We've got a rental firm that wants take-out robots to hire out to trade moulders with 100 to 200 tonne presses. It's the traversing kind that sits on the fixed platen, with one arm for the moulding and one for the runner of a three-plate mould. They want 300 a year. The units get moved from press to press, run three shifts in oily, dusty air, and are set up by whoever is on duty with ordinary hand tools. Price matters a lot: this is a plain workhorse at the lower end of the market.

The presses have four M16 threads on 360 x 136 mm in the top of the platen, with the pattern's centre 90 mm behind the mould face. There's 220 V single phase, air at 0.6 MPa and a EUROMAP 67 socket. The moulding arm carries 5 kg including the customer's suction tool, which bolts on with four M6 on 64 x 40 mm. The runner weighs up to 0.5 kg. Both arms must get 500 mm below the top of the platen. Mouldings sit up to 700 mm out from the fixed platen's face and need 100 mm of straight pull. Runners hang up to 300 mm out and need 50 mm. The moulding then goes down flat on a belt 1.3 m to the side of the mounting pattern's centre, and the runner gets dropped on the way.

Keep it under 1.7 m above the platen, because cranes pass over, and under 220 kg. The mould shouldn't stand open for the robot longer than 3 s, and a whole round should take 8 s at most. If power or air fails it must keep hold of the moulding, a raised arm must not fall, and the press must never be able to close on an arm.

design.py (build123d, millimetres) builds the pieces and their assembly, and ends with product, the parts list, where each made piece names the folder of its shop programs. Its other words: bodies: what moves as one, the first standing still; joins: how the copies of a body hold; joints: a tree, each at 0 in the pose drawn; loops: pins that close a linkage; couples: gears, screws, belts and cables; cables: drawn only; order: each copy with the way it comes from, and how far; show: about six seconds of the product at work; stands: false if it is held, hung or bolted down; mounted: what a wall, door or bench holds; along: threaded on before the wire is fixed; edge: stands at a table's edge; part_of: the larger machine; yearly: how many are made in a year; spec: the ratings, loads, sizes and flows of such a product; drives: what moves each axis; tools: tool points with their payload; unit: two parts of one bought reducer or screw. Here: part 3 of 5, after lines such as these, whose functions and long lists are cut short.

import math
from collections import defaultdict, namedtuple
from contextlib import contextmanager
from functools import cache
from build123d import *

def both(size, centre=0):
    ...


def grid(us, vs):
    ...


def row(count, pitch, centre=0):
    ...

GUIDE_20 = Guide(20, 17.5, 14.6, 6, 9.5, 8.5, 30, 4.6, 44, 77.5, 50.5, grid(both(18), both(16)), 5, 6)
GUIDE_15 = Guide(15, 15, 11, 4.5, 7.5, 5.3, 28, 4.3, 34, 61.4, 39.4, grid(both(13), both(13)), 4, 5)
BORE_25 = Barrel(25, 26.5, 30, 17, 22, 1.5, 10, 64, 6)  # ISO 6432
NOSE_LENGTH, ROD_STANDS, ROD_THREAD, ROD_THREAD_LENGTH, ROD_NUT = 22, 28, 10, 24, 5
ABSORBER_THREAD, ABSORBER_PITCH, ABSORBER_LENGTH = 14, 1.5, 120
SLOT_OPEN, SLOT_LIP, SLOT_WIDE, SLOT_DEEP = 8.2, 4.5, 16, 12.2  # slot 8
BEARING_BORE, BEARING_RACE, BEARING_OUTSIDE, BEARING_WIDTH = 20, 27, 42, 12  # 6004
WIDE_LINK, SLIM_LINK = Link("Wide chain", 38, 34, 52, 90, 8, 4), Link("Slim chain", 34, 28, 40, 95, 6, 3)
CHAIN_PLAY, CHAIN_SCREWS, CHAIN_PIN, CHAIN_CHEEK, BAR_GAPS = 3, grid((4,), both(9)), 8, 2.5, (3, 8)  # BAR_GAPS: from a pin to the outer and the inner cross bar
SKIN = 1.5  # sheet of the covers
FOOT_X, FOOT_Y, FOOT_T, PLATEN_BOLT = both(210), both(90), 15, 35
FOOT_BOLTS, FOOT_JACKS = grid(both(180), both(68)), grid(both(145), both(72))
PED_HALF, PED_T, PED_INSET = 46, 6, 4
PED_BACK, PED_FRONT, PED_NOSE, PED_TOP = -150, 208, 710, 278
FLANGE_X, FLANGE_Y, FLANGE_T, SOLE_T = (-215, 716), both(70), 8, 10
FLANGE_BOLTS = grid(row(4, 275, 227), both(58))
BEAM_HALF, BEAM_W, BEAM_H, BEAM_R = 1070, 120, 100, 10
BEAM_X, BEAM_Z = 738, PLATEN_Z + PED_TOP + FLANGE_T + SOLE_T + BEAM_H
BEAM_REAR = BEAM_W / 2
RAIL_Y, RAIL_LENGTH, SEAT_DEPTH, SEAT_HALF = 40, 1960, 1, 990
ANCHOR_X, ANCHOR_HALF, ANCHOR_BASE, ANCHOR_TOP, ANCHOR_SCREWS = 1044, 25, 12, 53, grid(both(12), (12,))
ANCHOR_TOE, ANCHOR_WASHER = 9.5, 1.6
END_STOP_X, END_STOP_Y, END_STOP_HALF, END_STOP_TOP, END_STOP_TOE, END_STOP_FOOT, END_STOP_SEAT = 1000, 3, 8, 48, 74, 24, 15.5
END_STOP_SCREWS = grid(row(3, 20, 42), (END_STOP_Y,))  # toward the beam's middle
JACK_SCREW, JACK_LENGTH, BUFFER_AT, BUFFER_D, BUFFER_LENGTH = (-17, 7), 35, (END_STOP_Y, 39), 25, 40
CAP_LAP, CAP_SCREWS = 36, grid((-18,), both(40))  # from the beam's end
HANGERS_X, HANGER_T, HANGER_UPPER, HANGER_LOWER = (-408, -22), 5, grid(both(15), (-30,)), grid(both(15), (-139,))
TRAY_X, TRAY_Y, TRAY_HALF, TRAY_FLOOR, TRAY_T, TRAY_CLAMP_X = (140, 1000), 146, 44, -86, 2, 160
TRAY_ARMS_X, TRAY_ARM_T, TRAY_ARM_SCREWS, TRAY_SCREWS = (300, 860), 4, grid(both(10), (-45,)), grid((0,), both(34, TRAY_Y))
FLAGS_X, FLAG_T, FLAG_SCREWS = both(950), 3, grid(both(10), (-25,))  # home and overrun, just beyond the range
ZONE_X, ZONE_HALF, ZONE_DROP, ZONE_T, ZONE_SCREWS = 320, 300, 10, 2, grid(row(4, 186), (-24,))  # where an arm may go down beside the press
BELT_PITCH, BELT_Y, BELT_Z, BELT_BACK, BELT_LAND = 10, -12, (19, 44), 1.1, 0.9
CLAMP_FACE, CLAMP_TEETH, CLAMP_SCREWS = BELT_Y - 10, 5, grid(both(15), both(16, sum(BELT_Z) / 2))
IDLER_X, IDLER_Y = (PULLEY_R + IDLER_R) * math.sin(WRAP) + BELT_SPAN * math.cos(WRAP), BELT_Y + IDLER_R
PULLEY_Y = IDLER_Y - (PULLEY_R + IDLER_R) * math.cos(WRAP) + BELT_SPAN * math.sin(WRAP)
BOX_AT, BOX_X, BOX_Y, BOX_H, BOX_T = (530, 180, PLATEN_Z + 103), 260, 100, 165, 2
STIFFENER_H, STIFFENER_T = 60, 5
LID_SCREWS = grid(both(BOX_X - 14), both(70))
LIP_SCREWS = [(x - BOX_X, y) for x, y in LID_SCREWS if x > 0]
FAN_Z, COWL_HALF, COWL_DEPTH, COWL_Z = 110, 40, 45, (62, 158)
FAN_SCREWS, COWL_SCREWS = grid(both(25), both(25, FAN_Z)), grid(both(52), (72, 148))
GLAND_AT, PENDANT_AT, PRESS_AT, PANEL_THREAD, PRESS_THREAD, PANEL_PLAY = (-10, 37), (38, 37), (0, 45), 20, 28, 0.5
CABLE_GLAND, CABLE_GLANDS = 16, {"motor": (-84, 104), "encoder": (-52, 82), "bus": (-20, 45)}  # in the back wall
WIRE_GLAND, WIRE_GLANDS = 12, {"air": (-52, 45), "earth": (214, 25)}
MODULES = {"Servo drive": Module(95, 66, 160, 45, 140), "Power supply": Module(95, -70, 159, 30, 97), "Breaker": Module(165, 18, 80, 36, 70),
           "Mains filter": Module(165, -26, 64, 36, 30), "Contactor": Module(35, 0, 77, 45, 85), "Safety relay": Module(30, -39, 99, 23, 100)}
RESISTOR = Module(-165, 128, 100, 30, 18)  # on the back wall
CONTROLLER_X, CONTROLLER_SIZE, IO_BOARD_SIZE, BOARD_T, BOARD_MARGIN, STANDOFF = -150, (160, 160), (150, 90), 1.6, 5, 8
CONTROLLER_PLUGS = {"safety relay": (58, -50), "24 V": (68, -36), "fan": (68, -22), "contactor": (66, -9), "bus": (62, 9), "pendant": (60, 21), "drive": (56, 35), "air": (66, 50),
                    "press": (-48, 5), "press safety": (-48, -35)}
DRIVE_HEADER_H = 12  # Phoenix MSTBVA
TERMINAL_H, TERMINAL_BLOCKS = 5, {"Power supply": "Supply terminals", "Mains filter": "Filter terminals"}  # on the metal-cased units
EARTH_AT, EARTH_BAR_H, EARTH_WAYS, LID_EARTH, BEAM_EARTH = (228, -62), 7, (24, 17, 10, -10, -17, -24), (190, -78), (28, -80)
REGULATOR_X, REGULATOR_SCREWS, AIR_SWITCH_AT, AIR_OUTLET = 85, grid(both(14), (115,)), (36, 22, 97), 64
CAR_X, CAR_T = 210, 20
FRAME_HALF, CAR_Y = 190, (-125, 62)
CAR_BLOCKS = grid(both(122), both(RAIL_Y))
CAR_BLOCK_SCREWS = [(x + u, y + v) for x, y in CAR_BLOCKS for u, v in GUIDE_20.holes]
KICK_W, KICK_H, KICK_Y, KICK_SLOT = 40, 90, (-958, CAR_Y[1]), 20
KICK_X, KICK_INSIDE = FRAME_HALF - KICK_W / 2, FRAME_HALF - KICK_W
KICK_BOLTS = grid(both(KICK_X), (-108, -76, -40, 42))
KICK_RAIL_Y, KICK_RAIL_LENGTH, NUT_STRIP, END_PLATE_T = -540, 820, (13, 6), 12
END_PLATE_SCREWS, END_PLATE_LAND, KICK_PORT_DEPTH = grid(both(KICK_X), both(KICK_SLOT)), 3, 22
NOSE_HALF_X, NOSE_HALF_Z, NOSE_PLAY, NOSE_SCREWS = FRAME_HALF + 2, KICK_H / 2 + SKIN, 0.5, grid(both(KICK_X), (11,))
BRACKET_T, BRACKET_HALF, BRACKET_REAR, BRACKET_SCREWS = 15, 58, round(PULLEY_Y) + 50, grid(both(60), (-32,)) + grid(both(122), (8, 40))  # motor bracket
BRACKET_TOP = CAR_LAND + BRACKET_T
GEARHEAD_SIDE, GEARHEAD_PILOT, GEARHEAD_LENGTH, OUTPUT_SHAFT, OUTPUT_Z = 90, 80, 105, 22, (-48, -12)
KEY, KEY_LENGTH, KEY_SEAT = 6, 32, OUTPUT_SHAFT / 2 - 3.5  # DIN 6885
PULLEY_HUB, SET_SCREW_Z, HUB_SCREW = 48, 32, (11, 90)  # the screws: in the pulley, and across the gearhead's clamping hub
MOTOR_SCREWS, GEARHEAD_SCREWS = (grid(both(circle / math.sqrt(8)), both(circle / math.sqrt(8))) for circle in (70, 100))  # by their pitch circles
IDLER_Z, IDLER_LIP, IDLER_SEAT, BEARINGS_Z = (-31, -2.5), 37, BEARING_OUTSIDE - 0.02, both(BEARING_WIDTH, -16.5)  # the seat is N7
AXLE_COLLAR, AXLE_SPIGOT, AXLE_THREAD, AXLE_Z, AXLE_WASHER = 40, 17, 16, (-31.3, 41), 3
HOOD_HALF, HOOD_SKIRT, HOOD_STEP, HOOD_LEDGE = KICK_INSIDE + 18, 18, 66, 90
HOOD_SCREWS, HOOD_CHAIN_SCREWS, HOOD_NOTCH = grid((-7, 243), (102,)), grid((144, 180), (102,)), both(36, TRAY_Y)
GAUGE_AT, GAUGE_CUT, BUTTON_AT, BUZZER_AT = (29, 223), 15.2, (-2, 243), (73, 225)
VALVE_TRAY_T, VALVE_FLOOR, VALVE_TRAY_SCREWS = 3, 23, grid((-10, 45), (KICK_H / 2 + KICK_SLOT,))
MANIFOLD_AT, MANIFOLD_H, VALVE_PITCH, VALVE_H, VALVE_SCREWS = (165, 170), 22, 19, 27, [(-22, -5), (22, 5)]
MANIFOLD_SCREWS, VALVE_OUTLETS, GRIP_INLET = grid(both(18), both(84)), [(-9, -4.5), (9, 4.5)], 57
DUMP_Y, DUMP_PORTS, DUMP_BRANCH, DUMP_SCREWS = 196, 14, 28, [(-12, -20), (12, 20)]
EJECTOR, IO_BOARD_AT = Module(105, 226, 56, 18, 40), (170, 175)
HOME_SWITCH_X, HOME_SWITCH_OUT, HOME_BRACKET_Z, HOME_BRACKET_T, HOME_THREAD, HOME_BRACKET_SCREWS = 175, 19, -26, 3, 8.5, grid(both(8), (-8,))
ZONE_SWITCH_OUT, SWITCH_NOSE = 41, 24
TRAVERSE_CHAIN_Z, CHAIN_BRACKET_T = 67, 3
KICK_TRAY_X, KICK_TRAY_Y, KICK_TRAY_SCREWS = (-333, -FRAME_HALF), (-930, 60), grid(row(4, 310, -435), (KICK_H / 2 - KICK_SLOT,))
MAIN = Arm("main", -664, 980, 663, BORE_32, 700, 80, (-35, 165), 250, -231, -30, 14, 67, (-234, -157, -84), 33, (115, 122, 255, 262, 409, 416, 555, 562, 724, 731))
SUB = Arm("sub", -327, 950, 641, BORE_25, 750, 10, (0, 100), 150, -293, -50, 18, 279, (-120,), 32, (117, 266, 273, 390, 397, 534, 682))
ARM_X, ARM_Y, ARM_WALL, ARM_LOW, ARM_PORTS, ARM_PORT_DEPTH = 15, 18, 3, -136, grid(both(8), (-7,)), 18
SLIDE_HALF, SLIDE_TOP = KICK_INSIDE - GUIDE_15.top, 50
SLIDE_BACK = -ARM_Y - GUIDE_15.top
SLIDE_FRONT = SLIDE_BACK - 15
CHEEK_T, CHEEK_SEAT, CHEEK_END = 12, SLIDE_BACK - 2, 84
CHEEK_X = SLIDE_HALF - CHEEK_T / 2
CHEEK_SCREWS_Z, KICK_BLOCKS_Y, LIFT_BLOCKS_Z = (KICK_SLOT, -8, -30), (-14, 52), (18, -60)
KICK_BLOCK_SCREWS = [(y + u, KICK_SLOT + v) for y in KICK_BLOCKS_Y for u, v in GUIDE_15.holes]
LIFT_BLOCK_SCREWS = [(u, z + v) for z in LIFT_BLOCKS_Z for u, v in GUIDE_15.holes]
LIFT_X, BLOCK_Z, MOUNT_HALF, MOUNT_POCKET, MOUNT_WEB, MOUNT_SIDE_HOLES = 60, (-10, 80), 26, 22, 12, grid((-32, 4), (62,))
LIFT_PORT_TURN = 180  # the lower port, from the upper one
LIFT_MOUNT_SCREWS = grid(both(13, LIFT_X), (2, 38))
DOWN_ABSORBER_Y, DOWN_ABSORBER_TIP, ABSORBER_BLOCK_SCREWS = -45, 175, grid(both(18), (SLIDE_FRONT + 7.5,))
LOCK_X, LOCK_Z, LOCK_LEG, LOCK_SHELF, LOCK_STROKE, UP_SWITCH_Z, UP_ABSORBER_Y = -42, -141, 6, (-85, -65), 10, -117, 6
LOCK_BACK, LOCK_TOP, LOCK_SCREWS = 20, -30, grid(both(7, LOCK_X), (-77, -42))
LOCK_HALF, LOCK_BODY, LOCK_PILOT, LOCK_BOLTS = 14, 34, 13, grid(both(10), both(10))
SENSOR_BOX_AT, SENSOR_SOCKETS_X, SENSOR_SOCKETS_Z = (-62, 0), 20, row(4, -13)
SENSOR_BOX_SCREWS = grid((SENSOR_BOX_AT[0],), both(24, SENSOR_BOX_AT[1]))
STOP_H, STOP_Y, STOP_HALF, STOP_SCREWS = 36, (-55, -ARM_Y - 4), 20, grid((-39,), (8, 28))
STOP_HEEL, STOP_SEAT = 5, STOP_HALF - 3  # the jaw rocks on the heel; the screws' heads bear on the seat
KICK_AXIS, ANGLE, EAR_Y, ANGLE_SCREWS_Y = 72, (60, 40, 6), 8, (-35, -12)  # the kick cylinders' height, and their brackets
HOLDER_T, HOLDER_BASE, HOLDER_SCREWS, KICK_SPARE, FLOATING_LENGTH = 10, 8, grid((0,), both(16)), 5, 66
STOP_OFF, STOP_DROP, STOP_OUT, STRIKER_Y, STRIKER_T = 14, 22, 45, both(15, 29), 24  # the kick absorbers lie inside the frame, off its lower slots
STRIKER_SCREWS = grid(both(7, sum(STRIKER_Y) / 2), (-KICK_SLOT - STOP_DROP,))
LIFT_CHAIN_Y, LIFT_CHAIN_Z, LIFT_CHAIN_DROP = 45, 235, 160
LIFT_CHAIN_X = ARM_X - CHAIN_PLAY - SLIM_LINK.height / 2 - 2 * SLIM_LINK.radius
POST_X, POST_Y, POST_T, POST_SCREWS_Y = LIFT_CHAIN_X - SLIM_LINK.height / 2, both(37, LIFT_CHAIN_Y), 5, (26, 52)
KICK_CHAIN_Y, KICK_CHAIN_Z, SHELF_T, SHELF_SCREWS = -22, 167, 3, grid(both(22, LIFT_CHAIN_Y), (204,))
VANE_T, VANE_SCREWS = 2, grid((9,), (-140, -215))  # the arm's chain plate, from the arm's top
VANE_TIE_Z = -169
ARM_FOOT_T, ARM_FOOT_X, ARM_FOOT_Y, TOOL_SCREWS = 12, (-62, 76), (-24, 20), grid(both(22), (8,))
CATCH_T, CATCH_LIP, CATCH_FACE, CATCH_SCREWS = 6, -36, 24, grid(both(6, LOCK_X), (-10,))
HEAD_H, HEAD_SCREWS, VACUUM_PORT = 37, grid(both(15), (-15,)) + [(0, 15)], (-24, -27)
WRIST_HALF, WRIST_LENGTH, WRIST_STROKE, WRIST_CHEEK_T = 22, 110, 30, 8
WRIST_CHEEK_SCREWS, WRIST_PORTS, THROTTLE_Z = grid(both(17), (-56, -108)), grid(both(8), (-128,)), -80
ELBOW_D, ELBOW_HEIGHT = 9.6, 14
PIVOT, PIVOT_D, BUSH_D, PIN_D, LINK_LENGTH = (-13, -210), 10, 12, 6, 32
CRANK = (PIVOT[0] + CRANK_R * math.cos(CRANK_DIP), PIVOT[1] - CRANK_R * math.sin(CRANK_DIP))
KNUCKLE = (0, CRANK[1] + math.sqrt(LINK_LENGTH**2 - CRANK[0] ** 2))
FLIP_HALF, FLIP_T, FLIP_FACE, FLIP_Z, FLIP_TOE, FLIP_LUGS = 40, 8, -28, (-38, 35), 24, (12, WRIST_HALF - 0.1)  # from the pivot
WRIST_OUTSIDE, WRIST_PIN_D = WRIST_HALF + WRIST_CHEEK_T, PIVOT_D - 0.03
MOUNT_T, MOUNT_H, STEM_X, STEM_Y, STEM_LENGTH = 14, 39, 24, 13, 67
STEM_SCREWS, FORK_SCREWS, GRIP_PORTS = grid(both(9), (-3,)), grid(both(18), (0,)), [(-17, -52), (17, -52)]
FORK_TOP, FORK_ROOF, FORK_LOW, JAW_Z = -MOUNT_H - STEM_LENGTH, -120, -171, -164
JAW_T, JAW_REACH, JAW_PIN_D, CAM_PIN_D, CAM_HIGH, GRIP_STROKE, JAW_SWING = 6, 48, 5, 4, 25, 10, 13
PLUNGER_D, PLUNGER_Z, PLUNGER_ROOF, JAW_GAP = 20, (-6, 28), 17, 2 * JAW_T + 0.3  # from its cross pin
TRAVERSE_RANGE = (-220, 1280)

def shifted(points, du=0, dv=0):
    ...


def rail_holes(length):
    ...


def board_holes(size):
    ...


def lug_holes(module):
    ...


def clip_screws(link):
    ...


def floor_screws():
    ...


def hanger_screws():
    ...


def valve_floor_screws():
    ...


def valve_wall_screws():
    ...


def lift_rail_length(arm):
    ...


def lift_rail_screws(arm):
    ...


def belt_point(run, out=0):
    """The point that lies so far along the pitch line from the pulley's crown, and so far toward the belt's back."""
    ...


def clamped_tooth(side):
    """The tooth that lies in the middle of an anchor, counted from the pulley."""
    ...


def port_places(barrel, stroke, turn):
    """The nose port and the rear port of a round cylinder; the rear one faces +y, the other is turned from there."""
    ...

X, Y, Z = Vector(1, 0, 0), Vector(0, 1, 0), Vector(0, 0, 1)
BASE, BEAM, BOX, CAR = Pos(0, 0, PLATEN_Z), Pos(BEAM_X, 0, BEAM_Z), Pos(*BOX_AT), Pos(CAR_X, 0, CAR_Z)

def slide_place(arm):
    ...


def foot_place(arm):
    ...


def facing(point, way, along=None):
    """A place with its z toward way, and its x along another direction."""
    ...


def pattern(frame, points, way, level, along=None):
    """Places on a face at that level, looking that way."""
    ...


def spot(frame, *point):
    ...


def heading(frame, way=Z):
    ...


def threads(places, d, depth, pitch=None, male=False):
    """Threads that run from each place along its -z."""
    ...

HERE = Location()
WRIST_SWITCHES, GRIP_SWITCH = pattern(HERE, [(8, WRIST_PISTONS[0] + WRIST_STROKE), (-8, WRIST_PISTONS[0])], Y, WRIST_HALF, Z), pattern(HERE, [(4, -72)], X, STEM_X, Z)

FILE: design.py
GRIPPER_CYLINDER_THREADS = (threads(pattern(HERE, STEM_SCREWS, Z, -MOUNT_H), 5, 10) + threads(pattern(HERE, FORK_SCREWS, -Z, FORK_TOP), 4, 8)
                            + threads(pattern(HERE, GRIP_PORTS, Y, STEM_Y), 5, 6) + threads(GRIP_SWITCH, 3, 5))
GEARHEAD_THREADS = threads(pattern(HERE, MOTOR_SCREWS, Z, GEARHEAD_LENGTH), 5, 16)
VALVES_Y = row(8, VALVE_PITCH)
MANIFOLD_THREADS = threads(pattern(HERE, [point for y in VALVES_Y for point in shifted(VALVE_SCREWS, 0, y)], Z, MANIFOLD_H), 3, 10)


# ======== Cable chains
# A chain leaves its root along x, turns toward -z and comes back to x = end. Its axis carries the root along x, as seen from the other end.

Chain = namedtuple("Chain", "axis link body far_body root count end travel")
TRAVERSE_CHAIN = Chain("traverse", WIDE_LINK, "carriage", "frame", CAR * Pos(FRAME_HALF, TRAY_Y, TRAVERSE_CHAIN_Z), 31, 545, TRAVERSE_RANGE)


def kick_chain(arm):
    root = slide_place(arm) * facing((arm.lane, KICK_CHAIN_Y, KICK_CHAIN_Z), Z, -Y)
    return Chain(f"{arm.name} kick", WIDE_LINK, f"{arm.name} slide", "carriage", root, arm.kick_links, arm.kick_end, arm.kick)


def lift_chain(arm):
    root = slide_place(arm) * facing((LIFT_CHAIN_X, LIFT_CHAIN_Y, LIFT_CHAIN_Z), -X, Z)
    return Chain(f"{arm.name} lift", SLIM_LINK, f"{arm.name} slide", f"{arm.name} arm", root, arm.lift_links, arm.top - LIFT_CHAIN_DROP - LIFT_CHAIN_Z, (0, arm.stroke))


CHAINS = [TRAVERSE_CHAIN, *(chain(arm) for arm in (MAIN, SUB) for chain in (kick_chain, lift_chain))]


@cache
def chain_shape(link, count, end):
    """(x, z, angle) of each link, with its pins on two straight runs and a half circle."""

    def on_path(run, straight):
        angle = min(max(run - straight, 0) / link.radius, math.pi)
        return min(run, straight) + link.radius * math.sin(angle) - max(run - straight - math.pi * link.radius, 0), link.radius * (math.cos(angle) - 1)

    straight = (count * link.pitch - math.pi * link.radius + end) / 2
    for _ in range(5):
        pins, run = [(0, 0)], 0
        while len(pins) <= count:
            for _ in range(5):
                run += link.pitch - math.dist(on_path(run, straight), pins[-1])
            pins.append(on_path(run, straight))
        straight += (end - pins[-1][0]) / 2
    return [(*a, abs(math.degrees(math.atan2(a[1] - b[1], b[0] - a[0])))) for a, b in zip(pins, pins[1:])]


def chain_places(chain):
    return [chain.root * Location((x, 0, z), (0, angle, 0)) for x, z, angle in chain_shape(chain.link, chain.count, chain.end)]


def chain_bends(chain, travel):
    """The angle at each link's eyes, with the axis so far from where it is drawn."""
    angles = [angle for _, _, angle in chain_shape(chain.link, chain.count, chain.end - travel)]
    return [b - a for a, b in zip([0, *angles], angles)]


def chain_hinges(chain):
    """The links that pass through the bend, and one more at each end; the others always stay straight."""
    bending = [k for travel in chain.travel for k, angle in enumerate(chain_bends(chain, travel)) if angle > 0.01]
    return range(max(min(bending) - 1, 1), min(max(bending) + 2, chain.count))


def chain_body(chain, k):
    hinges = chain_hinges(chain)
    return chain.body if k < hinges[0] else f"{chain.axis} chain {min(k, hinges[-1])}"


def chain_clip_place(chain):
    return chain.root * Location((chain.end + chain.link.pitch / 2, 0, -2 * chain.link.radius), (0, 180, 0))


# ======== Assembly, step by step. Each step places copies, gives them a body and says which way they come from.

PLACES, BODIES, JOINS, STEPS, SCREW_SIZES = defaultdict(list), defaultdict(list), [], [[]], {}


def name_copies(piece, body, places):
    names = []
    for place in places if isinstance(places, list) else [places]:
        PLACES[piece].append(place)
        names.append(f"{piece}-{len(PLACES[piece])}")
    BODIES[body] += names
    return names


def step(names, way, travel):
    STEPS[-1].append({"put": names, "in_place": way} if isinstance(way, str) else {"put": names, "from": list(way), "travel": travel})
    return names


def put(piece, body, places, way=Z, travel=60):
    return step(name_copies(piece, body, places), way, travel)


def put_unit(parts, way, travel):
    """The fixed and the moving part of a bought unit, each as (piece, body, place)."""
    return step([name for part in parts for name in name_copies(*part)], way, travel)


def screws(kind, size, length, body, places, travel=None):
    piece = f"{kind} screw M{size}x{length}"
    SCREW_SIZES[piece] = f"{'ISO4762' if kind == 'Cap' else 'ISO7380'} M{size}x{length}"
    return put(piece, body, places, heading(places[0]), travel or length + 12)


def join(kind, firsts, seconds):
    JOINS.extend([a, b, kind] for a in firsts for b in seconds)


@contextmanager
def group(name, way, travel):
    """What is built aside, and then goes in as one."""
    STEPS.append([])
    yield
    steps = STEPS.pop()
    STEPS[-1].append({"group": name, "steps": steps})
    step([f"@{name}"], way, travel)


def slot_nuts(size, places):
    """T-nuts under the mouths of a kick profile's slot, run in from its end."""
    return put(f"Slot nut M{size}", "carriage", [facing(spot(place, 0, 0, -SLOT_LIP), heading(place), Y) for place in places], -Y, 1100)


def press_nuts(size, body, sheet, places):
    """Pressed into the far side of a sheet that is too thin for the thread."""
    join("press", sheet, put(f"Press nut M{size}", body, places, heading(places[0]), 10))


def fit_absorber(body, tip, seat):
    """An absorber with its tip at a place, and its lock nut on the face that lies so far behind the tip."""
    put("Shock absorber", body, tip, heading(tip), ABSORBER_LENGTH - seat + 5)
    put("Absorber nut", body, tip * Pos(0, 0, -seat), heading(tip), seat + 5)


def build_frame():
    with group("pedestal", Z, 100):  # MIG fillet welds
        foot = put("Pedestal foot", "frame", BASE)
        webs = put("Pedestal belly", "frame", BASE) + put("Pedestal back", "frame", BASE * Pos(PED_BACK + PED_INSET, 0, 0))
        sides = [name for s in (-1, 1) for name in put("Pedestal side", "frame", BASE * Pos(0, s * (PED_HALF - PED_T / 2), 0), s * Y)]
        join("weld", sides, foot + webs + put("Pedestal flange", "frame", BASE * Pos(0, 0, PED_TOP)))
    put("Platen bolt", "frame", pattern(BASE, FOOT_BOLTS, Z, FOOT_T))
    with group("beam", Z, 100):  # stitch welds
        join("weld", put("Traverse beam", "frame", BEAM), put("Sole plate", "frame", BASE * Pos(0, 0, PED_TOP + FLANGE_T), -Z))
    screws("Cap", 10, 18, "frame", pattern(BASE, FLANGE_BOLTS, -Z, PED_TOP))
    seat = BEAM * Pos(0, 0, -SEAT_DEPTH)
    put("Traverse rail", "frame", pattern(seat, grid((0,), both(RAIL_Y)), Z, 0))
    screws("Cap", 5, 16, "frame", pattern(seat, grid(rail_holes(RAIL_LENGTH), both(RAIL_Y)), Z, GUIDE_20.height - GUIDE_20.sink))
    put("Traverse block", "carriage", pattern(CAR, CAR_BLOCKS, Z, -CAR_T - GUIDE_20.top), -X, 750)


def kick_side(arm):
    """The main arm has its cylinder above the near profile and its stops on that profile; the sub arm, below and on the far one."""
    return 1 if arm is MAIN else -1


def kick_rod_out(arm):
    return KICK_SPARE - arm.kick[0]


def anchor_place(arm):
    reach = EAR_Y + ROD_STANDS + kick_rod_out(arm) + ROD_NUT + (FLOATING_LENGTH if arm is MAIN else 0) + HOLDER_T / 2
    return CAR * facing((KICK_X, arm.y + reach, (1 + kick_side(arm)) * KICK_H / 2), kick_side(arm) * Z)


NOSE = CAR * Pos(0, KICK_Y[0], KICK_H / 2)
SUB_STOP = CAR * facing((KICK_X, SUB.y + EAR_Y - BORE_25.dead - SUB.kick_stroke - SUB.kick[1] - STOP_OUT - HOLDER_T / 2, 0), -Z)  # the sub cylinder's tail ends its kick here


def stop_holder_place(arm, way):
    """For the absorber that points back (way 1) and ends the kick, or for the one that ends the return."""
    side, tip = kick_side(arm), arm.y + STRIKER_Y[way < 0] - arm.kick[way > 0]
    return CAR * facing((side * KICK_INSIDE, tip - way * (STOP_OUT + HOLDER_T / 2), KICK_H / 2 - KICK_SLOT), -side * X, -Z)


def build_carriage():
    with group("kick frame", Z, 150):
        put("Kick profile", "carriage", [CAR * Pos(x, 0, KICK_H / 2) for x in both(KICK_X)])
        slot_nuts(8, pattern(CAR, KICK_BOLTS, -Z, 0))
        holders = [anchor_place(MAIN), anchor_place(SUB), stop_holder_place(MAIN, 1), stop_holder_place(MAIN, -1), stop_holder_place(SUB, -1), SUB_STOP]
        slot_nuts(6, [place for holder in holders for place in pattern(holder, HOLDER_SCREWS, Z, 0)] + pattern(CAR, KICK_TRAY_SCREWS, -X, -FRAME_HALF)
                  + [place for s in (-1, 1) for place in pattern(CAR, VALVE_TRAY_SCREWS, -s * X, s * KICK_INSIDE)] + pattern(NOSE, NOSE_SCREWS, -Z, -KICK_H / 2))
        for s in (-1, 1):
            seat = CAR * facing((s * KICK_INSIDE, KICK_RAIL_Y, KICK_H / 2 + KICK_SLOT), -s * X, Y)
            put("Nut strip", "carriage", seat * Pos(0, 0, -SLOT_LIP - NUT_STRIP[1] / 2), -Y, 900)
            put("Kick rail", "carriage", seat, -s * X)
            screws("Cap", 4, 20, "carriage", pattern(seat, grid(rail_holes(KICK_RAIL_LENGTH), (0,)), Z, GUIDE_15.height - GUIDE_15.sink))
        put("Carriage plate", "carriage", CAR, -Z)
        screws("Cap", 8, 20, "carriage", pattern(CAR, KICK_BOLTS, -Z, -9))
    screws("Cap", 5, 16, "carriage", pattern(CAR, CAR_BLOCK_SCREWS, Z, -9))
    for x in both(HOME_SWITCH_X):
        place = CAR * Pos(x, CAR_Y[1], 0)
        put("Switch bracket", "carriage", place, Y)
        screws("Button", 4, 10, "carriage", pattern(place, HOME_BRACKET_SCREWS, Y, HOME_BRACKET_T))
        put("Traverse switch", "carriage", place * facing((0, HOME_SWITCH_OUT, HOME_BRACKET_Z + HOME_BRACKET_T), -Z))
    put("Zone switch", "carriage", CAR * facing((-HOME_SWITCH_X, CAR_Y[1] + ZONE_SWITCH_OUT, HOME_BRACKET_Z + HOME_BRACKET_T), -Z))


GEARHEAD = CAR * Pos(0, PULLEY_Y, BRACKET_TOP)
SERVO = GEARHEAD * Pos(0, 0, GEARHEAD_LENGTH)


def fit_idler(body, place):
    """The bearings are pressed into the roller by their outer rings; the axle, which stands still, slips through the inner ones."""
    with group(body, -Z, 50):
        roller = put("Idler", body, place)
        for z in (BEARINGS_Z[0] + BEARING_WIDTH, BEARINGS_Z[0]):
            join("press", roller, put_unit([("Bearing outer ring", body, place * Pos(0, 0, z)), ("Bearing inner ring", "carriage", place * Pos(0, 0, z))], -Z, 40)[:1])
        put("Idler axle", "carriage", place)
        put("Circlip", "carriage", place * Pos(0, 0, BEARINGS_Z[0] - 1.2), -Z, 15)
    put("Axle washer", "carriage", place * Pos(0, 0, BRACKET_TOP), Z, 30)
    put("Axle nut", "carriage", place * Pos(0, 0, BRACKET_TOP + AXLE_WASHER), Z, 30)

def build_drive():
    pulley = Pos(CAR_X, PULLEY_Y, BEAM_Z + BELT_Z[0])
    with group("traverse drive", Z, 120):
        put("Motor bracket", "carriage", CAR)
        for k, x in enumerate(both(IDLER_X), 1):
            fit_idler(f"idler {k}", CAR * Pos(x, IDLER_Y, 0))
        sun = put_unit([("Gearhead", "carriage", GEARHEAD), ("Gearhead output", "pulley", GEARHEAD), ("Gearhead sun", "rotor", GEARHEAD)], Z, 60)[2:]
        screws("Cap", 6, 25, "carriage", pattern(GEARHEAD, GEARHEAD_SCREWS, Z, 10))
        join("clamp", sun, put_unit([("Servo motor", "carriage", SERVO), ("Servo rotor", "rotor", SERVO)], Z, 70)[1:])
        screws("Cap", 5, 16, "carriage", pattern(SERVO, MOTOR_SCREWS, Z, 8), 140)
        screws("Cap", 4, 12, "rotor", pattern(GEARHEAD, [HUB_SCREW], Y, 4), 60)
        put("Key", "pulley", GEARHEAD * Pos(KEY_SEAT + KEY / 2, 0, sum(OUTPUT_Z) / 2), X, 10)
        put("Pulley", "pulley", pulley, -Z)
        put("Set screw", "pulley", pulley * facing((KEY_SEAT + KEY + 10, 0, SET_SCREW_Z), X), X, 12)
    screws("Cap", 6, 30, "carriage", pattern(CAR, BRACKET_SCREWS, Z, BRACKET_TOP))
    # The pulley hangs free behind the beam. The belt is laid round it there; each end goes forward between the idlers, under the plate's
    # edge and out along the tunnel, which is open below. It is changed the same way, with hood and drive in place.
    put("Traverse belt", "frame", Pos(CAR_X, 0, BEAM_Z + BELT_Z[0]), "threaded")
    for side in (-1, 1):
        anchor, stop = Pos(CAR_X + belt_point(clamped_tooth(side) * BELT_PITCH)[0], 0, BEAM_Z), BEAM * Pos(side * END_STOP_X, 0, 0)
        put("Belt anchor", "frame", anchor, Y)
        bolts = shifted(ANCHOR_SCREWS, side * ANCHOR_X)
        put("Anchor washer", "frame", pattern(BEAM, bolts, Z, ANCHOR_BASE))
        screws("Cap", 6, 20, "frame", pattern(BEAM, bolts, Z, ANCHOR_BASE + ANCHOR_WASHER))
        put("Belt clamp", "frame", anchor, -Y)
        screws("Cap", 5, 20, "frame", pattern(anchor, CLAMP_SCREWS, -Y, CLAMP_FACE))
        with group(f"end stop {side + 2}", Z, 80):
            put("End stop", "frame", stop * Location((0, END_STOP_Y, 0), (0, 0, 90 - 90 * side)))
            put("Jack screw", "frame", pattern(anchor, [JACK_SCREW], -side * X, -side * (ANCHOR_HALF + JACK_LENGTH)), -side * X)  # pushes the anchor out, and so tensions the belt
            put("Jack nut", "frame", pattern(stop, [JACK_SCREW], side * X, side * END_STOP_HALF), side * X, 30)
        screws("Cap", 8, 25, "frame", pattern(stop, [(-side * x, y) for x, y in END_STOP_SCREWS], Z, END_STOP_SEAT))
        put("Buffer", "frame", pattern(stop, [BUFFER_AT], -side * X, -side * END_STOP_HALF), -side * X, 30)
        cap = BEAM * Rot(0, 0, 90 - 90 * side) * Pos(BEAM_HALF, 0, 0)
        with group(f"beam cap {side + 2}", side * X, 80):  # TIG corner welds, dressed
            join("weld", put("Beam cap trough", "frame", cap), put("Beam cap top", "frame", cap, Z, 120))
        screws("Button", 4, 8, "frame", pattern(cap, CAP_SCREWS, Z, SKIN))


def lift_cylinder_place(arm):
    return slide_place(arm) * facing((LIFT_X, 0, arm.seat), -Z)


def kick_cylinder_place(arm):
    """The main one has its ports on top; those of the sub one, under the profile, look inward."""
    return slide_place(arm) * (facing((KICK_X, EAR_Y, KICK_AXIS), Y, -X) if arm is MAIN else facing((KICK_X, EAR_Y, -KICK_AXIS), Y, -Z))


def throttle_places(cylinder, barrel, stroke, turn):
    """On both ports, with the tube sockets toward the middle of the barrel."""
    return [cylinder * port * Rot(0, 0, angle) for port, angle in zip(port_places(barrel, stroke, turn), (90, -90))]


def kick_switch_places(arm):
    """Over the piston's magnet at both ends of the kick."""
    return [kick_cylinder_place(arm) * Pos(0, 0, kick_rod_out(arm) + kick - arm.kick_stroke - BORE_25.dead / 2) for kick in reversed(arm.kick)]


def lift_switch_place(arm):
    """Over the piston's magnet when the stroke stop has landed."""
    return lift_cylinder_place(arm) * Location((0, 0, arm.stop - DOWN_ABSORBER_TIP - arm.stroke - arm.barrel.dead / 2), (0, 0, -135))


def build_slide(arm):
    at, slide, title = slide_place(arm), f"{arm.name} slide", arm.name.title()
    put("Slide plate", slide, at)
    for s in (-1, 1):
        with group(f"{arm.name} cheek {s + 2}", Y, 60):
            put("Slide cheek", slide, at * Pos(s * CHEEK_X, 0, 0))
            put("Ball block", slide, pattern(at, grid(KICK_BLOCKS_Y, (KICK_SLOT,)), -s * X, s * KICK_INSIDE, Y), s * X)
            screws("Cap", 4, 16, slide, pattern(at, KICK_BLOCK_SCREWS, -s * X, s * (SLIDE_HALF - CHEEK_T)))
    put(f"{title} lift mount", slide, at, Y, 140)
    screws("Cap", 6, 25, slide, pattern(at, grid(both(CHEEK_X), CHEEK_SCREWS_Z) + LIFT_MOUNT_SCREWS, -Y, SLIDE_FRONT))
    put("Ball block", slide, pattern(at, grid((0,), LIFT_BLOCKS_Z), -Y, -ARM_Y, Z), Y, 140)
    screws("Cap", 4, 16, slide, pattern(at, LIFT_BLOCK_SCREWS, -Y, SLIDE_FRONT + 3))
    put("Absorber block", slide, at)
    screws("Cap", 5, 30, slide, pattern(at, ABSORBER_BLOCK_SCREWS, Z, BLOCK_Z[1] - 9))
    fit_absorber(slide, at * Pos(0, DOWN_ABSORBER_Y, DOWN_ABSORBER_TIP), DOWN_ABSORBER_TIP - BLOCK_Z[1])
    put("Lock bracket", slide, at, Y, 140)
    screws("Cap", 6, 25, slide, pattern(at, LOCK_SCREWS, -Y, SLIDE_FRONT))
    fit_absorber(slide, at * facing((LOCK_X, UP_ABSORBER_Y, ARM_LOW + CATCH_T), -Z), LOCK_SHELF[0] - ARM_LOW - CATCH_T)
    put("Arm-up switch", slide, at * facing((LOCK_X, SLIDE_BACK, UP_SWITCH_Z), Y), -Y)
    put("Sensor box", slide, at * Pos(SENSOR_BOX_AT[0], SLIDE_FRONT, SENSOR_BOX_AT[1]), -Y)
    screws("Cap", 4, 20, slide, pattern(at, SENSOR_BOX_SCREWS, -Y, SLIDE_FRONT - 12))
    side = kick_side(arm)
    put("Kick striker", slide, at * facing((side * SLIDE_HALF, sum(STRIKER_Y) / 2, -KICK_SLOT - STOP_DROP), side * X, Z), side * X)
    screws("Cap", 5, 25, slide, pattern(at, STRIKER_SCREWS, side * X, side * (SLIDE_HALF + 15)))
    put(f"{title} kick bracket", slide, at, side * Z)
    screws("Cap", 5, 16, slide, pattern(at, grid((CHEEK_X,), ANGLE_SCREWS_Y), side * Z, side * (SLIDE_TOP + ANGLE[2])))
    put("Chain post", slide, at)
    screws("Cap", 5, 16, slide, pattern(at, grid((-CHEEK_X,), POST_SCREWS_Y), Z, SLIDE_TOP + POST_T))
    put(f"{title} chain shelf", slide, at, -X)
    screws("Button", 4, 8, slide, pattern(at, SHELF_SCREWS, -X, POST_X - POST_T - SHELF_T))
    place = kick_cylinder_place(arm)
    barrel = put_unit([(f"{title} kick cylinder", slide, place), (f"{title} kick rod", "carriage", place * Pos(0, 0, kick_rod_out(arm)))], -Y, 160)[:1]
    put("Nose nut", slide, facing(spot(place, 0, 0, ANGLE[2]), Y), Y, 100)
    dress_cylinder(barrel, slide, "Kick throttle", throttle_places(place, BORE_25, arm.kick_stroke, 0), BORE_25, kick_switch_places(arm),
                   [place * Pos(0, 0, y - EAR_Y) for y in arm.kick_ties])
    nut = place * Pos(0, 0, ROD_STANDS + kick_rod_out(arm))
    put("Rod nut", "carriage", nut, Y)
    if arm is MAIN:
        put("Floating joint", "carriage", nut * Pos(0, 0, ROD_NUT), Y)


def dress_cylinder(cylinder, body, throttle, throttles, barrel, switches, ties):
    for place in throttles:
        put(throttle, body, place, heading(place), 12)
    for place in switches:
        switch = put("Reed switch", body, place * Pos(barrel.tube / 2, 0, 0), heading(place, X), 20)
        join("clamp", cylinder + switch, put(f"Switch band {barrel.bore}", body, place, "wound"))
    join("tie", cylinder, put(f"Cable tie {barrel.bore}", body, ties, "tied"))


def build_arm(arm):
    at, foot, slide, body, title = slide_place(arm), foot_place(arm), f"{arm.name} slide", f"{arm.name} arm", arm.name.title()
    with group(f"{arm.name} profile", Z, 360):
        put(f"{title} arm", body, at)
        put(f"{title} lift rail", body, at * facing((0, -ARM_Y, arm.top - lift_rail_length(arm) / 2), -Y, Z), -Y)
        screws("Cap", 4, 16, body, pattern(at, lift_rail_screws(arm), -Y, GUIDE_15.sink - GUIDE_15.height - ARM_Y))
        vane = put("Chain plate", body, at * Pos(ARM_X, 0, arm.top), X)
        screws("Button", 4, 6, body, pattern(at, shifted(VANE_SCREWS, 0, arm.top), X, ARM_X + VANE_T))
        join("tie", vane, put("Chain plate tie", body, at * Pos(ARM_X, LIFT_CHAIN_Y, arm.top + VANE_TIE_Z), "tied"))
    place = lift_cylinder_place(arm)
    barrel = put_unit([(f"{title} lift cylinder", slide, place), (f"{title} lift rod", body, place)], Z, 260)[:1]
    put("Main nose nut" if arm is MAIN else "Nose nut", slide, place * Pos(0, 0, MOUNT_WEB), -Z, 260)
    dress_cylinder(barrel, slide, f"{title} lift throttle", throttle_places(place, arm.barrel, arm.stroke, LIFT_PORT_TURN), arm.barrel, [lift_switch_place(arm)],
                   [place * Pos(0, 0, arm.seat - z) for z in arm.ties])
    put("Rod nut", body, foot * Pos(LIFT_X, 0, ARM_FOOT_T), -Z)
    with group(f"{arm.name} foot", -Z, 60):
        put("Arm foot", body, foot)
        put("Lock catch", body, foot * Pos(0, 0, ARM_FOOT_T))
        screws("Cap", 5, 16, body, pattern(foot, CATCH_SCREWS, Z, ARM_FOOT_T + CATCH_T))
    screws("Cap", 6, 20, body, pattern(foot, ARM_PORTS, -Z, 6.5))
    put("Rod nut", body, foot * Pos(LIFT_X, 0, -ROD_NUT), -Z)
    lock = at * facing((LOCK_X, SLIDE_BACK, LOCK_Z), Y)
    put_unit([("Lock cylinder", slide, lock), ("Lock pin", f"{arm.name} lock pin", lock)], -Y, 40)
    screws("Cap", 4, 40, slide, pattern(lock, LOCK_BOLTS, -Z, -LOCK_BODY))
    stop, clamp = at * Pos(0, 0, arm.stop), f"{arm.name} stroke stop"
    put("Stroke stop", clamp, stop, -X)
    put("Stop jaw", clamp, stop, X, 15)
    screws("Cap", 6, 20, clamp, pattern(stop, STOP_SCREWS, X, STOP_SEAT))  # class 12.9, 17 N m: the stop slips at 5 kN, and the absorber gives 1.7
    screws("Cap", 5, 8, clamp, pattern(stop, [(-6, STOP_H / 2)], -Y, STOP_Y[0]))
    with group(f"{arm.name} hand", -Z, 60):
        (build_wrist if arm is MAIN else build_gripper)(foot, body)
    screws("Cap", 6, 25 if arm is MAIN else 20, body, pattern(foot, TOOL_SCREWS, Z, ARM_FOOT_T))


def build_wrist(at, body):
    pivot, outside = at * Pos(0, *PIVOT), WRIST_OUTSIDE
    put_unit([("Wrist cylinder", body, at), ("Wrist rod", "wrist rod", at)], Z, 60)
    put("Wrist head", body, at)
    screws("Cap", 5, 30, body, pattern(at, HEAD_SCREWS, Z, -15))
    put("Rod eye", "wrist rod", at * Pos(0, *KNUCKLE), -Z)
    link = put("Wrist link", "wrist link", at * Location((0, *CRANK), (math.degrees(math.asin(CRANK[0] / LINK_LENGTH)), 0, 0)), -Z)
    join("press", link, put("Knuckle pin", "wrist link", at * facing((-10, *KNUCKLE), X), X))
    with group("flip plate", -Z, 80):
        plate = put("Tool plate", "tool plate", pivot)
        for s in (-1, 1):
            join("press", plate, put("Pivot bush", "tool plate", pivot * facing((s * FLIP_LUGS[1], 0, 0), -s * X), s * X, 30))
    join("press", plate, put("Crank pin", "tool plate", at * facing((-20, *CRANK), X), X, 70))
    for s in (-1, 1):
        put("Wrist cheek", body, at * Pos(s * (WRIST_HALF + WRIST_CHEEK_T / 2), 0, 0), s * X)
        screws("Button", 4, 16, body, pattern(at, WRIST_CHEEK_SCREWS, s * X, s * outside))
    put("Wrist pin", body, pivot * facing((0, 0, 0), X), X, 90)
    put("Pin clip", body, [pivot * facing((s * (outside + 0.05), 0, 0), s * X, -Y) for s in (-1, 1)], Y, 20)
    put("Twin throttle", body, at * Pos(outside, 0, THROTTLE_Z), X)
    screws("Cap", 4, 18, body, pattern(at, [(0, THROTTLE_Z)], X, outside + 12))
    elbows = put("Wrist elbow", body, pattern(at, WRIST_PORTS, X, WRIST_HALF, Z), X, 20)
    join("tie", elbows, put("Wrist tie", body, at * Pos(WRIST_HALF + ELBOW_HEIGHT, 0, WRIST_PORTS[0][1] + 9), "tied"))
    put("Elbow", body, pattern(at, [VACUUM_PORT], Y, WRIST_HALF, Z), Y, 20)
    fit_flat_switches(body, [at * place for place in WRIST_SWITCHES])


def fit_flat_switches(body, places):
    put("Flat switch", body, places, heading(places[0]), 20)
    screws("Button", 3, 8, body, [place * Pos(0, 0, 5) for place in places])


def build_gripper(at, body):
    cam, pivot = at * Pos(0, 0, JAW_Z + CAM_HIGH), at * Pos(0, 0, JAW_Z)
    put_unit([("Gripper cylinder", body, at), ("Gripper rod", "gripper rod", cam * Pos(0, 0, PLUNGER_Z[1]))], Z, 60)
    put("Gripper mount", body, at)
    screws("Cap", 5, 30, body, pattern(at, STEM_SCREWS, Z, -17))
    plunger = put("Gripper plunger", "gripper rod", cam, -Z)
    fork = put("Gripper fork", body, at, -Z, 120)
    screws("Cap", 4, 20, body, pattern(at, FORK_SCREWS, -Z, FORK_ROOF), 80)
    for k in (1, 2):
        put("Gripper jaw", f"jaw {k}", pivot * Rot(0, 0, 180 * (k - 1)), X if k == 1 else -X)
    join("press", plunger, put("Cam pin", "gripper rod", cam * facing((0, -9, 0), Y), -Y, 30))
    for s in (-1, 1):
        put("Plug screw", body, cam * facing((0, s * (PLUNGER_D / 2 + 5.2), 0), s * Y), s * Y, 12)
    join("press", fork, put("Jaw pin", body, pivot * facing((0, -12, 0), Y), -Y, 40))
    put("Elbow", body, pattern(at, GRIP_PORTS, Y, STEM_Y, Z), Y, 20)
    fit_flat_switches(body, [at * place for place in GRIP_SWITCH])


def fit_kick_stop(arm, way):
    piece, holder, bore = "Absorber holder", stop_holder_place(arm, way), (STOP_DROP, 0, STOP_OFF)
    if (arm, way) == (SUB, 1):
        piece, holder, bore = "Absorber post", SUB_STOP, (0, 0, KICK_AXIS - KICK_H / 2)
    tip, heads = facing(spot(holder, *bore) + way * Y * (STOP_OUT + HOLDER_T / 2), way * Y), pattern(holder, HOLDER_SCREWS, Z, HOLDER_BASE)
    if piece == "Absorber post":  # its screws lie under the absorber
        put(piece, "carriage", holder, heading(holder))
        screws("Cap", 6, 18, "carriage", heads)
        fit_absorber("carriage", tip, STOP_OUT)
    else:
        with group(f"{arm.name} kick stop {way + 2}", heading(holder), 60):
            put(piece, "carriage", holder)
            fit_absorber("carriage", tip, STOP_OUT)
        screws("Cap", 6, 18, "carriage", heads)


def build_kick_frame():
    for arm in (SUB, MAIN):
        anchor = anchor_place(arm)
        put("Rod anchor", "carriage", anchor, heading(anchor), 40)
        screws("Cap", 6, 18, "carriage", pattern(anchor, HOLDER_SCREWS, Z, HOLDER_BASE))
        fit_kick_stop(arm, -1)
        with group(f"{arm.name} unit", -Y, 900):
            build_slide(arm)
            build_arm(arm)
        fit_kick_stop(arm, 1)
        put("Rod nut", "carriage", facing(spot(anchor, 0, 0, KICK_AXIS - KICK_H / 2) + Y * HOLDER_T / 2, Y), Y, 20)
    put("Kick end plate", "carriage", NOSE, -Y)
    screws("Cap", 8, 30, "carriage", pattern(NOSE, END_PLATE_SCREWS, -Y, -END_PLATE_T))
    with group("kick nose", -Y, 80):  # TIG corner welds, dressed
        cap = put("Kick cap", "carriage", NOSE)
        for s in (-1, 1):
            join("weld", cap, put("Kick cap side", "carriage", NOSE * Location((0, 0, NOSE_PLAY / 2), (0, 90 - 90 * s, 0)), s * X))
    screws("Button", 6, 12, "carriage", pattern(NOSE, NOSE_SCREWS, -Z, -NOSE_HALF_Z))
    put("Kick tray", "carriage", CAR, -X)
    screws("Button", 6, 12, "carriage", pattern(CAR, KICK_TRAY_SCREWS, -X, -FRAME_HALF - SKIN))


def fit_board(piece, body, wall, size):
    """A board on spacers; wall is the place of its middle on the sheet that carries it."""
    put("Board spacer", body, pattern(wall, board_holes(size), Z, 0), heading(wall), 15)
    put(piece, body, wall * Pos(0, 0, STANDOFF), heading(wall), 30)
    screws("Button", 3, 6, body, pattern(wall, board_holes(size), Z, STANDOFF + BOARD_T))


def fit_through_panel(piece, nut, body, place, thickness):
    put(piece, body, place, heading(place), 20)
    put(nut, body, place * Location((0, 0, -thickness), (180, 0, 0)), -heading(place), 40)


def fit_earth_tag(place):
    """On a spot that is masked for painting."""
    put("Earth tag", "frame", place, heading(place), 10)
    screws("Button", 4, 6, "frame", [place * Pos(0, 0, 1)])


def terminal(piece, end, across_case):
    module = MODULES[piece]
    return module.x + end * (module.length / 2 - 6), module.y + across_case, BOX_T + module.height - 10 + TERMINAL_H * (piece in TERMINAL_BLOCKS)


RESISTOR_PLACE = BOX * facing((RESISTOR.x, BOX_Y - BOX_T, RESISTOR.y), -Y)
REGULATOR = BOX * Pos(REGULATOR_X, BOX_Y, 0)


def build_box():
    for x in HANGERS_X:
        put("Box hanger", "frame", BEAM * Pos(x, 0, 0), Y)
        screws("Cap", 6, 12, "frame", pattern(BEAM, shifted(HANGER_UPPER, x), Y, BEAM_REAR + HANGER_T))
    fan_end, vent_end = BOX * Pos(BOX_X, 0, 0), BOX * Rot(0, 0, 180) * Pos(BOX_X, 0, 0)
    with group("box shell", Y, 100):  # TIG corner welds
        floor = put("Box body", "frame", BOX)
        press_nuts(4, "frame", floor, pattern(BOX, floor_screws(), -Z, 0))
        press_nuts(3, "frame", floor, pattern(BOX, shifted(board_holes(CONTROLLER_SIZE), CONTROLLER_X), -Z, 0))
        stiffener = put("Box stiffener", "frame", BOX * Pos(0, BOX_T - BOX_Y, 0), Y)
        join("weld", floor, stiffener)
        back = put("Box back", "frame", BOX * Pos(0, BOX_Y, 0), Y)
        join("weld", floor, back)
        press_nuts(4, "frame", back, pattern(RESISTOR_PLACE, lug_holes(RESISTOR), -Z, -BOX_T))
        for piece, end in (("Box fan end", fan_end), ("Box vent end", vent_end)):
            with group(piece.lower(), heading(end, X), 60):
                wall = put(piece, "frame", end)
                press_nuts(4, "frame", wall, pattern(end, LIP_SCREWS, -Z, BOX_H - BOX_T))
                if end is fan_end:
                    press_nuts(4, "frame", wall, pattern(end, FAN_SCREWS, X, 0))
                    press_nuts(4, "frame", wall, pattern(end, COWL_SCREWS, -X, -BOX_T))
            join("weld", floor + back + stiffener, wall)
    screws("Cap", 5, 12, "frame", pattern(BOX, hanger_screws(), Y, BOX_T + STIFFENER_T - BOX_Y))
    put("Filter regulator", "frame", REGULATOR, Y)
    screws("Button", 4, 8, "frame", pattern(BOX, shifted(REGULATOR_SCREWS, REGULATOR_X), -Y, BOX_Y - BOX_T))
    put("Pressure switch", "frame", REGULATOR * facing(AIR_SWITCH_AT, -Z), -Z, 15)
    put("Braking resistor", "frame", RESISTOR_PLACE, -Y, 30)
    screws("Button", 4, 8, "frame", pattern(RESISTOR_PLACE, lug_holes(RESISTOR), Z, 3))
    put("Fan", "frame", fan_end * facing((-BOX_T, 0, FAN_Z), -X), -X)
    screws("Cap", 4, 20, "frame", pattern(fan_end, FAN_SCREWS, -X, -BOX_T - 15))
    put("Fan cowl", "frame", fan_end, X)
    screws("Button", 4, 6, "frame", pattern(fan_end, COWL_SCREWS, X, SKIN))
    for piece, point in (("Mains gland", GLAND_AT), ("Pendant socket", PENDANT_AT)):
        fit_through_panel(piece, "Panel nut", "frame", fan_end * facing((0, *point), X), BOX_T)
    fit_through_panel("Press socket", "Press socket nut", "frame", vent_end * facing((0, *PRESS_AT), X), BOX_T)
    for piece, glands in (("Cable gland", CABLE_GLANDS), ("Wire gland", WIRE_GLANDS)):
        for place in pattern(BOX, glands.values(), Y, BOX_Y):
            fit_through_panel(piece, f"{piece} nut", "frame", place, BOX_T)
    for piece, module in MODULES.items():
        blocks = [(TERMINAL_BLOCKS[piece], "frame", BOX * Pos(*terminal(piece, end, 0)) * Pos(0, 0, -TERMINAL_H)) for end in (-1, 1) if piece in TERMINAL_BLOCKS]
        put_unit([(piece, "frame", BOX * Pos(module.x, module.y, BOX_T)), *blocks], Z, 170)
        screws("Button", 4, 8, "frame", pattern(BOX, shifted(lug_holes(module), module.x, module.y), Z, BOX_T + 3))
    put("Earth bar", "frame", BOX * Pos(*EARTH_AT, BOX_T), Z, 170)
    screws("Cap", 4, 12, "frame", pattern(BOX, [EARTH_AT], Z, BOX_T + EARTH_BAR_H))
    fit_earth_tag(pattern(BEAM, [BEAM_EARTH], Y, BEAM_REAR)[0])
    fit_board("Controller board", "frame", BOX * Pos(CONTROLLER_X, 0, BOX_T), CONTROLLER_SIZE)
    with group("box lid", Z, 20):
        press_nuts(4, "frame", put("Box lid", "frame", BOX * Pos(0, 0, BOX_H)), pattern(BOX, [LID_EARTH], Z, BOX_H + BOX_T))
        fit_earth_tag(pattern(BOX, [LID_EARTH], -Z, BOX_H)[0])
    screws("Button", 4, 8, "frame", pattern(BOX, LID_SCREWS, Z, BOX_H + BOX_T))
    for x in TRAY_ARMS_X:
        put("Tray arm", "frame", BEAM * Pos(x, 0, 0), Y)
        screws("Button", 6, 12, "frame", pattern(BEAM, shifted(TRAY_ARM_SCREWS, x), Y, BEAM_REAR + TRAY_ARM_T))
    for x in FLAGS_X:
        put("Switch flag", "frame", BEAM * Pos(x, BEAM_REAR, 0), Y)
        screws("Button", 4, 8, "frame", pattern(BEAM, shifted(FLAG_SCREWS, x), Y, BEAM_REAR + FLAG_T))
    put("Traverse tray", "frame", BEAM)
    screws("Button", 4, 6, "frame", [place for x in TRAY_ARMS_X for place in pattern(BEAM, shifted(TRAY_SCREWS, x), Z, TRAY_FLOOR + TRAY_T)])
    put("Zone flag", "frame", BEAM * Pos(ZONE_X, BEAM_REAR, 0), Y)
    screws("Button", 4, 8, "frame", pattern(BEAM, shifted(ZONE_SCREWS, ZONE_X), Y, BEAM_REAR + ZONE_T))


MANIFOLD, DUMP = CAR * facing((VALVE_TRAY_T - KICK_INSIDE, *MANIFOLD_AT), X, -Z), CAR * Pos(0, DUMP_Y, VALVE_FLOOR)
IO_WALL = CAR * facing((KICK_INSIDE - VALVE_TRAY_T, *IO_BOARD_AT), -X, -Y)
# Without current the kicks are vented, lifts and wrist are shut in where they stand, the locks are out, the gripper is shut and the vacuum is on.
VALVES = {"main kick": "Kick valve", "main lift": "Double valve", "wrist": "Double valve", "locks": "Three-way valve", "sub kick": "Kick valve", "sub lift": "Double valve",
          "gripper": "Single valve", "vacuum": "Vacuum valve"}
GRIPS = ("gripper", "vacuum")  # their air and current pass by the stop
COILS = [(name, side) for name in VALVES for side in (-1, 1)[name in ("locks", *GRIPS):]]


def valve_place(name):
    return MANIFOLD * Pos(0, VALVES_Y[list(VALVES).index(name)], MANIFOLD_H)


def build_hood():
    with group("valve tray", Y, 120):
        tray = put("Valve tray", "carriage", CAR)
        press_nuts(4, "carriage", tray, pattern(CAR, valve_floor_screws(), -Z, VALVE_FLOOR - VALVE_TRAY_T))
        for s in (-1, 1):
            press_nuts(5, "carriage", tray, pattern(CAR, HOOD_SCREWS + HOOD_CHAIN_SCREWS * (s > 0), -s * X, s * (KICK_INSIDE - VALVE_TRAY_T)))
        press_nuts(4, "carriage", tray, pattern(CAR, valve_wall_screws(), -X, -KICK_INSIDE))
        fit_board("Carriage board", "carriage", IO_WALL, IO_BOARD_SIZE)
        put("Manifold", "carriage", MANIFOLD, X)
        screws("Cap", 4, 30, "carriage", pattern(MANIFOLD, MANIFOLD_SCREWS, Z, MANIFOLD_H))
        for name, piece in VALVES.items():
            put(piece, "carriage", valve_place(name), X)
        screws("Cap", 3, 35, "carriage", [place for name in VALVES for place in pattern(valve_place(name), VALVE_SCREWS, Z, VALVE_H)])
    for s in (-1, 1):
        screws("Button", 6, 14, "carriage", pattern(CAR, VALVE_TRAY_SCREWS, -s * X, s * (KICK_INSIDE - VALVE_TRAY_T)))
        put("Hood spacer", "carriage", pattern(CAR, HOOD_SCREWS + HOOD_CHAIN_SCREWS * (s > 0), s * X, s * KICK_INSIDE), s * X, 20)
        put("Window grommet", "carriage", CAR * Pos(s * KICK_INSIDE + VALVE_TRAY_T * (s < 0), 0, 0), s * X, 20)
    put("Dump valve", "carriage", DUMP)
    screws("Cap", 4, 35, "carriage", pattern(DUMP, DUMP_SCREWS, Z, VALVE_H))
    ejector = CAR * Location((EJECTOR.x, EJECTOR.y, VALVE_FLOOR), (0, 0, 90))
    put("Ejector", "carriage", ejector)
    screws("Button", 4, 10, "carriage", pattern(ejector, lug_holes(EJECTOR), Z, 3))
    outside = HOOD_HALF + SKIN
    with group("hood", Z, 330):  # TIG corner welds, dressed
        top = put("Hood top", "carriage", CAR)
        near = put("Hood near side", "carriage", CAR * Pos(HOOD_HALF, 0, 0), X)
        join("weld", top, near + put("Hood far side", "carriage", CAR * Pos(-outside, 0, 0), -X))
        gauge = CAR * facing((outside, *GAUGE_AT), X)
        join("clamp", near, put_unit([("Panel adapter", "carriage", gauge), ("Vacuum switch", "carriage", gauge)], X, 60)[:1])
        fit_through_panel("Vacuum button", "Button nut", "carriage", CAR * facing((outside, *BUTTON_AT), X), SKIN)
    for s in (-1, 1):
        screws("Cap", 5, 8, "carriage", pattern(CAR, HOOD_SCREWS, s * X, s * outside))
    put("Chain bracket", "carriage", CAR, X)
    screws("Cap", 5, 12, "carriage", pattern(CAR, HOOD_CHAIN_SCREWS, X, outside + CHAIN_BRACKET_T))


def build_chain(chain, root_sheet, sheet):
    """The sheets are the thicknesses of what carries its root, and the clip at its far end."""
    link, clip = chain.link, chain_clip_place(chain)
    put(f"{link.name} clip", chain.far_body, clip, -heading(clip), 30)
    screws("Button", link.screw, 2 * link.screw + 2, chain.far_body, pattern(clip, grid((0,), clip_screws(link)), Z, link.height / 2 + CHAIN_PLAY + sheet))
    last = put(f"{link.name} end", chain.body, chain.root, -heading(chain.root), 30)
    screws("Button", 4, root_sheet + 5, chain.body, pattern(chain.root, CHAIN_SCREWS, Z, link.height / 2 + root_sheet))
    for k, place in enumerate(chain_places(chain)[1:], 1):
        this = put(f"{link.name} link", chain_body(chain, k), place, "opened")  # its cheeks spring over the last link's pins
        if k not in chain_hinges(chain):
            join("linked", last, this)  # hinged like the others, but never bent
        last = this


def fit_cable_clamp(piece, body, place, sheet):
    put(piece, body, place)
    screws("Button", WIDE_LINK.screw, 10, body, pattern(place, grid((0,), clip_screws(WIDE_LINK)), Z, WIDE_LINK.height / 2 + CHAIN_PLAY + sheet))


def build_robot():
    build_frame()
    build_box()
    build_carriage()
    build_drive()
    build_kick_frame()
    build_hood()
    build_chain(TRAVERSE_CHAIN, CHAIN_BRACKET_T, TRAY_T)
    fit_cable_clamp("Cable clamp", "frame", facing((BEAM_X + TRAY_CLAMP_X, TRAY_Y, chain_clip_place(TRAVERSE_CHAIN).position.Z), -Z), TRAY_T)
    for arm in (MAIN, SUB):
        fit_cable_clamp("Bundle clamp", "carriage", facing((CAR_X + arm.lane, arm.clamp, chain_clip_place(kick_chain(arm)).position.Z), -Z, Y), SKIN)
        build_chain(kick_chain(arm), SHELF_T, SKIN)
        build_chain(lift_chain(arm), POST_T, VANE_T)


build_robot()


# ======== Tubes and cables

BLACK_TUBE, YELLOW_TUBE, BLUE_TUBE, SHEATH, MOTOR_SHEATH = "black plastic", "#d6d338 plastic", "#1f3fa8 plastic", "black rubber", "#e0661c plastic"
CORES, EARTH_CORE = ((-6, "brown plastic"), (6, "blue plastic")), "#8fb526 plastic"
CABLES = []


def lay(d, finish, *runs):
    """A tube or cable. Each run is (body, place, corners), rounded to 3.5 diameters, or a list of points in a chain."""
    through = []
    for run in runs:
        if isinstance(run, list):
            through += run
            continue
        body, place, corners = run
        points = [spot(place, *corner) for corner in corners]
        ways = [(b - a).normalized() for a, b in zip(points, points[1:])]
        through.append((body, points[0], ways[0]))
        for point, before, after in zip(points[1:], ways, ways[1:]):
            leg = 3.5 * d * math.tan(math.radians(before.get_angle(after)) / 2)
            crown = point + (after - before).normalized() * (math.hypot(leg, 3.5 * d) - 3.5 * d)
            through += [(body, point - before * leg, before), *[(body, crown, (before + after).normalized())] * (leg > 2 * d), (body, point + after * leg, after)]
        through.append((body, points[-1], ways[-1]))
    CABLES.append({"d": d, "finish": finish, "through": [[body, [round(v, 2) for v in point], [round(v, 4) for v in way]] for body, point, way in through]})


def in_chain(chain, across_link, up_link, way):
    """A point in every link: from the root (way 1) or toward it."""
    return [(chain_body(chain, k), spot(place, chain.link.pitch / 2, across_link, up_link), heading(place, way * X)) for k, place in enumerate(chain_places(chain))][::way]


def arch(start, end, height):
    return [start, (*start[:2], height), (*end[:2], height), end]


def seen_from(frame, place, *point):
    """A point of a place, in another frame."""
    return tuple(spot(frame.inverse() * place, *point))


def through_gland(point, inside, outside):
    """Square through the box's back wall, from y = inside to y = outside."""
    return [(point[0], y, point[1]) for y in (inside, outside)]

def controller_plug(name, height):
    x, y = CONTROLLER_PLUGS[name]
    return [(CONTROLLER_X + x, y, BOX_T + STANDOFF + BOARD_T + DRIVE_HEADER_H * (name == "drive")), (CONTROLLER_X + x, y, height)]


def carriage_plug(point, out):
    """From a socket of the carriage board straight out, as far as x = out."""
    return [(x, IO_BOARD_AT[0] - point[0], IO_BOARD_AT[1] + point[1]) for x in (KICK_INSIDE - VALVE_TRAY_T - STANDOFF - BOARD_T, out)]
